Hand-over note: testing laboratory group, site visit

The customer runs small blood and DNA samples at several sites. They want a disposable 0.6 mL snap-cap microcentrifuge tube, 50 million a year.

What they need:
- The full 0.6 mL the size is named for fits below the closed cap. Many samples are only 20 µL, and these must pool at least 2.5 mm deep so a pipette draws no air.
- It fits the rotors, racks and heat blocks they own. The holes are the common 0.5 mL tube size: 8.1 mm across, with 33 mm clear below the top face. The tube hangs by a 10 mm rim.
- Their pipette tips must reach the bottom. These taper evenly from 5 mm across at the tube's mouth to 1 mm at the end.
- It spins full at 20,000 g in a 45 degree rotor.
- It is stored at -80 °C, heated closed at 95 °C, and autoclaved open at 121 °C for 20 minutes. The outside gets wiped with 70% ethanol or bleach.
- Staff must see the sample and judge its volume to 0.1 mL by eye.
- Caps must never get lost or swapped between samples. A handwritten number, about 7 x 4 mm, goes on top.
- Technicians open and close hundreds a day with bare thumbs: at most 40 N to close and 20 N to open. No leaks when a closed tube is shaken or turned over.

Price: they will not go above 1.5 US cents each, ex works.

The maker is a plastics moulder. Its tools open in one straight line, with no side-moving steel. One operator minds several machines, so nobody can handle tubes one by one.

## Design

**What the hole leaves me**

The 8.1 mm hole fixes the outside and the 0.6 mL fixes the inside, so the wall is squeezed between them. I make the tube 7.9 mm across under its rim, which leaves 0.2 mm of play. It tapers to 7.3 mm where the bottom begins to narrow. A 1 mm wall would be easy to fill and strong, but even stretched to the full 33 mm of depth it leaves only about 0.58 mL with the narrow bottom that small samples need. I choose 0.7 mm at the bottom, growing to about 0.8 mm near the top. The thin wall also cools fast, which the price needs.

A plain round bottom is the simplest end. In a 5.9 mm bore, though, 20 µL lies only 1.6 mm deep. A cone 12.3 mm long with a 2.05 mm outside tip radius raises that to 3.4 mm. Rim to tip is then 31 mm, with 29.9 mm of it below the flange. Below the closed plug, the round end holds 4 µL, the cone 158 and the barrel 459: 0.62 mL.

**Keeping cap and tube together**

A separate push-in cap is easy to mould, but it needs a second tool and somebody or something to fit it. One second of handling per tube is 50,000,000 / 3,600, or about 13,900 hours a year. It can also be swapped. So tube, strap and cap are one moulding, with nothing bought and nothing joined.

That makes the hinge choose the material. The strap thins to a web 0.35 mm thick and 3 mm wide, bent round a 0.65 mm inside radius. Its surface strain is 0.35 / (2 x 0.825) = 21%. Polystyrene is clearer but softens below 121 °C and would snap. Polycarbonate stands the heat, but costs more and makes a poor hinge at that strain. Clear medical polypropylene bends, survives the autoclave and the wipes, and is cheap.

The closed strap makes a half turn, so the web must be pi x 0.825 = 2.6 mm long. Its legs thicken to 0.65 mm at flange and cap, which keeps the bending in the web. A thinner web would bend more easily, but the cap fills through it. A small round pad sits under the leg on the flange side.

I put the centre of the bend 7.55 mm from both the tube's axis and the plug's, so folding brings the plug over the mouth. It does not come in straight. The nose's far corner lies 10.9 mm from the hinge centre but only 10.5 mm out when shut, so it swings 0.4 mm wide. The mouth therefore opens to 7.4 mm, and a chamfer gathers the plug while the strap gives a little.

**A seal that tightens if it lifts**

A plain tapered plug seals at first, but any lift loosens it. I use a plug with a bead 6.32 mm across, which sits in a 6.2 mm seat just behind a low snap ring of 6.12 mm. The interference is 0.12 mm in the seat and 0.20 mm at the ring, so pressure pushes the bead into a tighter place. A long curved ramp leads the bead down to the ring, and a flank 0.2 mm long catches it behind.

The plug is hollow, with a 0.6 mm neck wall, so it can shrink as it passes. A solid one would leave nearly all the stretching to the tube's mouth. The cap's rim lands on the flange and stops the travel.

The plate is 1.5 mm thick at its rims. A groove round the plug, a pocket under the tab and the plug's own hollow bring the rest down to 0.9 to 1.15 mm, again for cooling time. The tab reaches 3.2 mm past the flange. Lifting it tips the plate about the back of its landing rim, with a leverage of (7.75 + 4.55) / 4.55 = 2.7. The top stays flat for writing.

**Hanging at 20,000 g**

A full tube weighs 0.55 + 0.60 = 1.15 g and pulls 0.00115 x 9.81 x 20,000 = 226 N. I size for all of it along the axis, although a 45 degree rotor puts only about 160 N there. The wall at the seat has 17.4 mm² of section, so it carries about 13 MPa. With 15.3 mm of liquid above it, the top of the cone sees 1,000 x 9.81 x 20,000 x 0.0153 = 3.00 MPa, giving a hoop stress of 3.00 x 2.95 / 0.7 = 12.6 MPa. Polypropylene yields near 30 MPa.

The flange is the harder place, because it bends. I make it 10 mm across and 1.1 mm thick, with a thickened collar and a 0.3 mm root radius below it. I estimate collapse at about 300 N, still to be tested.

**Everything draws one way**

Moulding the cap upright, as it will stand in use, puts the plug across the tool's opening and needs side-moving steel. Moulded flat, 180 degrees from shut, plug and bore both point up and draw along one line. The cap's top then lies in the same plane as the flange's underside.

The bore has 0.5 degrees of draft and the barrel's outside 0.85. Two undercuts must be stripped off warm: the snap ring, 0.08 mm on the diameter or 1.3%, and the bead, which stands 0.27 mm over its neck or 4.3% of its own diameter. The pin inside the plug draws first, so the bead has room to shrink.

Six graduations, one each 0.1 mL and long and short in turn, stand 0.03 mm proud. Their upper flanks are gentle, and the barrel's draft frees the steel within about 2 mm of travel. There are no numerals.

A 64-cavity tool on a 10 second cycle would need 50,000,000 / 64 x 10 / 3,600, or about 2,200 hours a year.

The order is: mould flat, draw the plug pin, open, strip the tube off its core by the flange and the cap off its ring, and fold the hinge once while warm. The web keeps some of that bend, so the cap rests about upright. Then the tubes are inspected and bagged open.

**Check against the brief**

- Volume: met, 0.62 mL below the plug. The name fixes this target, so the margin is small.
- 20 µL pool: met, 3.4 mm deep.
- Holes: met, 7.9 mm in 8.1 mm, a 10 mm rim, and 29.9 mm of the 33 mm depth. A hole with a sharp edge touches the root radius about 0.08 mm before the flange lands. The customer's holes stay as they are, so before release the spin test must be run in a sharp-edged one.
- Pipette tips: met. The bore is 5.9 mm at the top of the cone and 2.7 mm just above the floor, wider than the tip all the way.
- Spin: to be tested. The wall has margin, but I expect the surface of the flange root to reach yield locally. If the flange sags, its 1.1 mm must grow.
- -80 °C storage: to be tested. The hinge must not be worked while frozen. A full tube's 0.60 mL freezes to about 0.65 mL, more than the 0.62 below the plug, so ice rises into the plug's hollow and squeezes the air there. That lift on the cap has still to be worked out.
- 95 °C closed: missed for a full tube. I estimate 6 to 8 N of hold against nearly 6 N of lift, which is no margin. Above 80 °C it needs a cap clip, because a cap that lets go throws hot blood. Before release a reusable clip, which is not in the model that follows, must be designed, its hold tested at 95 °C, and supplied with the tubes; it must stay on until the tube has cooled, costs extra and adds a step for the technician.
- Autoclave, open, and wipes: within what polypropylene stands; shape after the cycle to be tested.
- Reading to 0.1 mL: to be tested. There is a mark at each step, but users must count them, and ridges 0.03 mm high may be faint on a clear wall. If readers slip, the marks need numerals or more height.
- Cap kept with its tube: not yet shown. One moulding keeps them together only while the hinge lasts. Its life in daily use and after the autoclave is to be tested, and the customer must still say whether tubes are ever opened frozen; if so, the hinge must change.
- Written number: met for room, on a flat 9.1 mm across. How ink holds on polypropylene is to be tested.
- Thumb forces: to be tested. I estimate 29 N to close and 12 N to open. Closing could reach about 44 N, over the limit, if the material is stiffer than I assume. So the bead's 0.20 mm interference at the ring must be cut, or a softer grade fixed, until the stiffest case stays under 40 N; the hold at 95 °C must then be estimated again.
- Leaks: to be tested.
- Price: not costed. Resin for 0.55 g, machine hours and the tool's share must be added up against the 1.5 cents. The single moulding, thin walls and absence of assembly serve it. The fold must happen at take-out, because a separate handling step would spoil the aim.

design.py (build123d, millimetres) builds the pieces and their assembly, and ends with product, the parts list, where each made piece names the folder of its shop programs. Its other words: bodies: what moves as one, the first standing still; holds_by: the pair that keeps a setting, or hand, or load; stops: copies that meet at the end of a range; order: each copy with the way it comes from, and how far; show: about six seconds of the product at work; stands: false if it is held, hung or bolted down; tube: a soft hose that may be pinched shut; limbs: a latch, tab or flap that bends as part of its piece; yearly: how many are made in a year; spec: the ratings, loads, sizes and flows of such a product.

FILE: design.py
"""0.6 mL snap-cap microcentrifuge tube: body, strap and cap are one polypropylene moulding."""
from math import acos, asin, atan2, cos, hypot, pi, radians, sin, tan

from build123d import *


# Body: the tip is at z = 0. Collar and flange are a "tube 0.5" and hang in its 8.1 hole.
LENGTH = 31.0
FLANGE_D, FLANGE_T, FLANGE_EDGE = 10.0, 1.1, 0.25
ROOT_R = 0.3  # inside corners
COLLAR_D, COLLAR_H, COLLAR_BLEND = 7.9, 0.5, 0.2  # the wall is thickest where it hangs from the flange
BARREL_D, SHOULDER_D = 7.8, 7.3  # under the collar, and where the cone starts
CONE_H, TIP_R = 12.3, 2.05
WALL = 0.7
SEAT_D = 6.2  # seat of the plug, at the top of a bore with 0.5 degrees of draft
LEAD_H, LEAD_D, LEAD_FOOT_D = 0.7, 7.4, 6.4  # lead-in for the plug
RING_DEPTH, RING_H = 2.0, 0.04  # crest of the snap ring: below the rim, and proud of the seat
RING_BACK = 0.2  # its short flank catches the bead; a long curved ramp leads up to it

# Graduations: one each 0.1 mL, long and short in turn, without their numerals.
# Engraved in the mould, they stand just proud of the wall, and slope off upward so that the steel slides free.
MARKS, MARK_UL = 6, 100
MARK_H, MARK_BELOW, MARK_ABOVE = 0.03, 0.08, 0.2  # height, and width of each flank
LONG_ARC, SHORT_ARC = 84, 40  # degrees round the tube

# Strap: two legs that thin to a living hinge. It is moulded flat, and keeps a bend from its first fold.
HINGE_REACH = 7.55  # from the centre of the bend to the tube's axis, and to the plug's
HINGE_RISE = 0.2  # centre of the bend above the rim
BEND_R, WEB_T = 0.65, 0.35
BEND_L = pi / 2 * (BEND_R + WEB_T / 2)
WEB_LAND = BEND_L / 2  # the web runs on this far into each leg, which makes the half turn of the shut strap
STRAP_W = 3.0
STRAP_LAP = 0.8  # it runs this far into flange and cap
PAD_D, PAD_X = 0.9, -6.6  # small round pad under the strap
OPEN, FLAT = 90, 180  # degrees from shut: at rest, and as moulded

# Cap: a flat plate with a lift tab, hollowed underneath, and a hollow plug
CAP_D, CAP_T, CAP_EDGE = 9.6, 1.5, 0.25
TAB_REACH, TAB_R = 8.2, 3.2
POCKET_RIM, POCKET_R, POCKET_DEPTH = 0.9, 0.4, 0.5  # under the tab
GROOVE_D, GROOVE_DEPTH = 8.6, 0.35  # round the plug, inside the rim that lands on the flange
PLUG_L, NECK_D, NECK_L, NOSE_D = 2.7, 6.05, 1.5, 5.95
SQUEEZE = 0.12  # of the bead in its seat, on the diameter
BEAD_D = SEAT_D + SQUEEZE
LAND_AT, LAND_L = RING_DEPTH + RING_BACK, 0.15  # sealing land on the bead's crest, just behind the snap ring
PLUG_MOUTH_D = 5.2
PLUG_WALL, PLUG_DRAFT = 0.6, 1  # wall of the neck, and draft inside it
ROOF_T = 0.9  # plate inside the plug

HINGE = Vector(-HINGE_REACH, 0, LENGTH + HINGE_RISE)
STRAP_TOP = HINGE.Z - BEND_R
# The cap is drawn shut, about the centre of its underside, and swung open about the hinge.
CAP_PLACE = Pos(HINGE) * Rot(0, -OPEN, 0) * Pos(HINGE_REACH, 0, -HINGE_RISE)
FLAT_PLACE = Pos(HINGE) * Pos(-BEND_L, 0, 0) * Rot(0, -FLAT, 0) * Pos(HINGE_REACH, 0, -HINGE_RISE)

BARREL_TOP = (BARREL_D / 2, LENGTH - FLANGE_T - COLLAR_H - COLLAR_BLEND)
SEAT_TOP = (SEAT_D / 2, LENGTH - LAND_AT)
SHOULDER_R = SHOULDER_D / 2
CONE_ANGLE = atan2(SHOULDER_R, CONE_H - TIP_R) - asin(TIP_R / hypot(SHOULDER_R, CONE_H - TIP_R))


def tip_end(radius):
    """Where a ball about the tip's centre runs into the cone, as (r, z)."""
    return radius * cos(CONE_ANGLE), TIP_R - radius * sin(CONE_ANGLE)


def between(z, low, high):
    """The radius at z on the straight wall through two points (r, z)."""
    return low[0] + (high[0] - low[0]) * (z - low[1]) / (high[1] - low[1])


def outside_r(z):
    return between(z, (SHOULDER_R, CONE_H), tip_end(TIP_R) if z < CONE_H else BARREL_TOP)


def bore_r(z):
    return between(z, (SHOULDER_R - WALL, CONE_H), tip_end(TIP_R - WALL) if z < CONE_H else SEAT_TOP)


def level(microlitres, step=0.01):
    """The height to which this much liquid fills the tube."""
    ball = TIP_R - WALL
    z = tip_end(ball)[1]
    held = pi * (z - WALL) ** 2 * (ball - (z - WALL) / 3)
    while held < microlitres:
        held += pi * bore_r(z + step / 2) ** 2 * step
        z += step
    return z


def cap_outline():
    """The pear shape of plate and tab."""
    tab_x = TAB_REACH - TAB_R
    turn = acos((CAP_D / 2 - TAB_R) / tab_x)
    way = Vector(cos(turn), sin(turn))
    a, b = way * CAP_D / 2, Vector(tab_x, 0) + way * TAB_R
    with BuildSketch() as outline:
        with BuildLine():
            ThreePointArc(a, (-CAP_D / 2, 0), (a.X, -a.Y))
            Line((a.X, -a.Y), (b.X, -b.Y))
            ThreePointArc((b.X, -b.Y), (TAB_REACH, 0), b)
            Line(b, a)
        make_face()
    return outline.sketch


def body():
    under = LENGTH - FLANGE_T
    lead_foot, crest = (LEAD_FOOT_D / 2, LENGTH - LEAD_H), (SEAT_D / 2 - RING_H, LENGTH - RING_DEPTH)
    with BuildPart() as part:
        with BuildSketch(Plane.XZ) as section:
            with BuildLine():
                RadiusArc((0, 0), tip_end(TIP_R), -TIP_R)
                Polyline(tip_end(TIP_R), (SHOULDER_R, CONE_H), BARREL_TOP)
                blend = TangentArc(BARREL_TOP, (COLLAR_D / 2, under - COLLAR_H), tangent=(0, 1))
                Polyline(blend @ 1, (COLLAR_D / 2, under), (FLANGE_D / 2, under), (FLANGE_D / 2, LENGTH),
                         (LEAD_D / 2, LENGTH), lead_foot)
                TangentArc(crest, lead_foot, tangent=(0, 1))
                Polyline(crest, SEAT_TOP, (SHOULDER_R - WALL, CONE_H), tip_end(TIP_R - WALL))
                RadiusArc(tip_end(TIP_R - WALL), (0, WALL), TIP_R - WALL)
                Line((0, WALL), (0, 0))
            make_face()
            fillet(section.vertices().group_by(Axis.X)[-1], FLANGE_EDGE)
            fillet(section.vertices().sort_by_distance((COLLAR_D / 2, under))[0], ROOT_R)
        revolve(axis=Axis.Z)
        # Graduations, on the front
        for n in range(1, MARKS + 1):
            z = level(n * MARK_UL)
            with BuildSketch(Plane.XZ.rotated((0, 0, -90 - LONG_ARC / 2))):
                low, high = z - 2 * MARK_BELOW, z + 2 * MARK_ABOVE
                Polygon((outside_r(low) - MARK_H, low), (outside_r(z) + MARK_H, z),
                        (outside_r(high) - MARK_H, high), align=None)
            revolve(axis=Axis.Z, revolution_arc=LONG_ARC if n % 2 else SHORT_ARC)
    return part.part


def cap():
    with BuildPart() as part:
        extrude(cap_outline(), CAP_T, dir=(0, 0, 1))
        fillet(part.edges().filter_by(Plane.XY), CAP_EDGE)
        # Pocket under the tab
        with BuildSketch() as pocket:
            add(cap_outline())
            offset(amount=-POCKET_RIM)
            Circle(CAP_D / 2, mode=Mode.SUBTRACT)
            fillet(pocket.vertices().group_by(Axis.X)[0], POCKET_R)
        extrude(amount=POCKET_DEPTH, mode=Mode.SUBTRACT)
        fillet(part.edges().filter_by_position(Axis.Z, POCKET_DEPTH, POCKET_DEPTH), ROOT_R)
        # Groove round the plug
        with BuildSketch(Plane.XZ) as groove:
            with Locations((NECK_D / 2, 0)):
                Rectangle((GROOVE_D - NECK_D) / 2, GROOVE_DEPTH, align=Align.MIN)
            fillet(groove.vertices().group_by(Axis.Y)[-1], ROOT_R)
        revolve(axis=Axis.Z, mode=Mode.SUBTRACT)
        # Plug, flared to its sealing bead
        with BuildSketch(Plane.XZ):
            with BuildLine():
                neck = Polyline((NOSE_D / 2, -PLUG_L), (0, -PLUG_L), (0, 0), (NECK_D / 2, 0), (NECK_D / 2, -NECK_L))
                flare = TangentArc(neck @ 1, (BEAD_D / 2, -LAND_AT), tangent=(0, -1))
                land = Line(flare @ 1, (BEAD_D / 2, -LAND_AT - LAND_L))
                TangentArc(land @ 1, (NOSE_D / 2, -PLUG_L), tangent=(0, -1))
            make_face()
        revolve(axis=Axis.Z)
        # Its hollow lets the bead give
        with BuildSketch(Plane.XZ) as hollow:
            throat, roof = NECK_D / 2 - PLUG_WALL, CAP_T - ROOF_T
            floor = (throat - (NECK_L + roof) * tan(radians(PLUG_DRAFT)), roof)
            Polygon((0, -PLUG_L), (PLUG_MOUTH_D / 2, -PLUG_L), (throat, -NECK_L), floor, (0, roof), align=None)
            fillet(hollow.vertices().sort_by_distance(floor)[0], ROOT_R)
        revolve(axis=Axis.Z, mode=Mode.SUBTRACT)
    return part.part


def strap(place, flat):
    def on_cap(x, z):
        point = (place * Pos(x, 0, z)).position
        return point.X, point.Z

    def bend(ends, radius):
        return Line(*ends) if flat else RadiusArc(*ends, radius)

    under, inner = LENGTH - FLANGE_T, HINGE_RISE + BEND_R
    inside = [(HINGE.X, STRAP_TOP), on_cap(-HINGE_REACH, inner)]
    outside = [(HINGE.X, STRAP_TOP - WEB_T), on_cap(-HINGE_REACH, inner + WEB_T)]
    with BuildPart() as part:
        with BuildSketch(Plane.XZ):
            with BuildLine():
                # Leg on the flange, the bend's inside, leg on the cap, the bend's outside
                Polyline(outside[0], (HINGE.X + WEB_LAND, STRAP_TOP - WEB_T), (-FLANGE_D / 2, under),
                         (-FLANGE_D / 2 + STRAP_LAP, under), (-FLANGE_D / 2 + STRAP_LAP, STRAP_TOP), inside[0])
                bend(inside, BEND_R)
                Polyline(inside[1], on_cap(-CAP_D / 2 + STRAP_LAP, inner), on_cap(-CAP_D / 2 + STRAP_LAP, CAP_T),
                         on_cap(-CAP_D / 2, CAP_T), on_cap(-HINGE_REACH + WEB_LAND, inner + WEB_T), outside[1])
                bend(outside, BEND_R + WEB_T)
            make_face()
        extrude(amount=STRAP_W / 2, both=True)
        # Pad
        with BuildSketch(Plane.XY.offset(under)):
            with Locations((PAD_X, 0)):
                Circle(PAD_D / 2)
        extrude(amount=STRAP_TOP - under)
    return part.part


def make_tube(flat=False):
    """The tube at rest, or flat as it leaves the mould."""
    place = FLAT_PLACE if flat else CAP_PLACE
    parts = [body(), strap(place, flat), place * cap()]
    with BuildPart() as tube:
        add(parts)
    return tube.part


if __name__ == "__main__":
    assembly = Compound(children=[
        Location((0, 0, 0)) * make_tube(),  # Tube-1
    ])

THUMB_ON_TOP = (CAP_PLACE * Pos(0, 0, CAP_T)).position
THUMB_UNDER_TAB = (CAP_PLACE * Pos(TAB_REACH - POCKET_RIM / 2, 0, 0)).position
PLUG_IN_BORE = ["cap", "Tube-1"]

product = {
    "name": "0.6 mL snap-cap microcentrifuge tube",
    "yearly": 50_000_000,
    "pieces": {"Tube": {"folder": "tube", "material": "PP medical", "finish": "clear"}},
    "bodies": {"tube": ["Tube-1"]},
    "limbs": [{"name": "cap", "of": "Tube-1", "at": HINGE, "axis": [0, 1, 0], "range": [OPEN - FLAT, OPEN], "holds_by": PLUG_IN_BORE,
               "box": [[-HINGE_REACH - CAP_D / 2, -CAP_D, HINGE.Z], [0, CAP_D, HINGE.Z + HINGE_REACH + TAB_REACH + 1]]}],
    "stops": [{"joint": "cap", "at": OPEN, "between": ["cap", "Tube-1"]}],
    "order": [{"put": ["Tube-1"]}],
    "show": [{"move": {"cap": OPEN - FLAT}, "seconds": 1.5}, {"move": {"cap": OPEN}, "seconds": 2.5},
             {"move": {"cap": OPEN}, "seconds": 0.5}, {"move": {"cap": 0}, "seconds": 1.5}],
    "stands": False,
    "spec": {
        "mates": [["Tube-1", "tube 0.5"]],
        "wetted": ["Tube-1"], "meets": ["water", "ethanol", "bleach", "autoclave"], "range_c": [-80, 121],
        "rcf": 20000,  # full, hung by its flange in the 8.1 hole of a 45 degree rotor
        "grams": 0.55,
        "acts": [
            {"act": "lift", "mate": "bench", "grip": "Tube-1", "at": [0, 0, LENGTH - 6], "by": [],
             "curve": [[0, 0.005], [LENGTH, 0.005]], "source": "worked"},
            {"act": "swing cap back", "joint": "cap", "from": 0, "to": OPEN - FLAT, "grip": "cap", "at": THUMB_UNDER_TAB,
             "hold": "Tube-1", "by": ["cap"], "curve": [[0, 0], [OPEN - FLAT, 0.3]], "source": "worked"},
            {"act": "snap cap close", "joint": "cap", "from": 0, "to": OPEN, "grip": "cap", "at": THUMB_ON_TOP,
             "hold": "Tube-1", "by": [PLUG_IN_BORE, "cap"], "source": "worked",
             "curve": [[0, 0], [78, 0.6], [83, 22], [86, 29], [88, 24], [89.5, 6], [OPEN, 14]]},
            {"act": "tube from hole", "mate": "tube 0.5 hole", "grip": "Tube-1", "at": [0, 0, LENGTH - FLANGE_T / 2], "by": [],
             "curve": [[0, 0.005], [LENGTH, 0.005]], "source": "worked"},
            {"act": "snap cap open", "joint": "cap", "from": OPEN, "to": 0, "grip": "cap", "at": THUMB_UNDER_TAB,
             "hold": "Tube-1", "by": [PLUG_IN_BORE, "cap"], "source": "worked",
             "curve": [[OPEN, 6], [88.5, 12], [86, 7], [81, 1], [78, -0.3], [0, 0]]},
        ],
    },
}
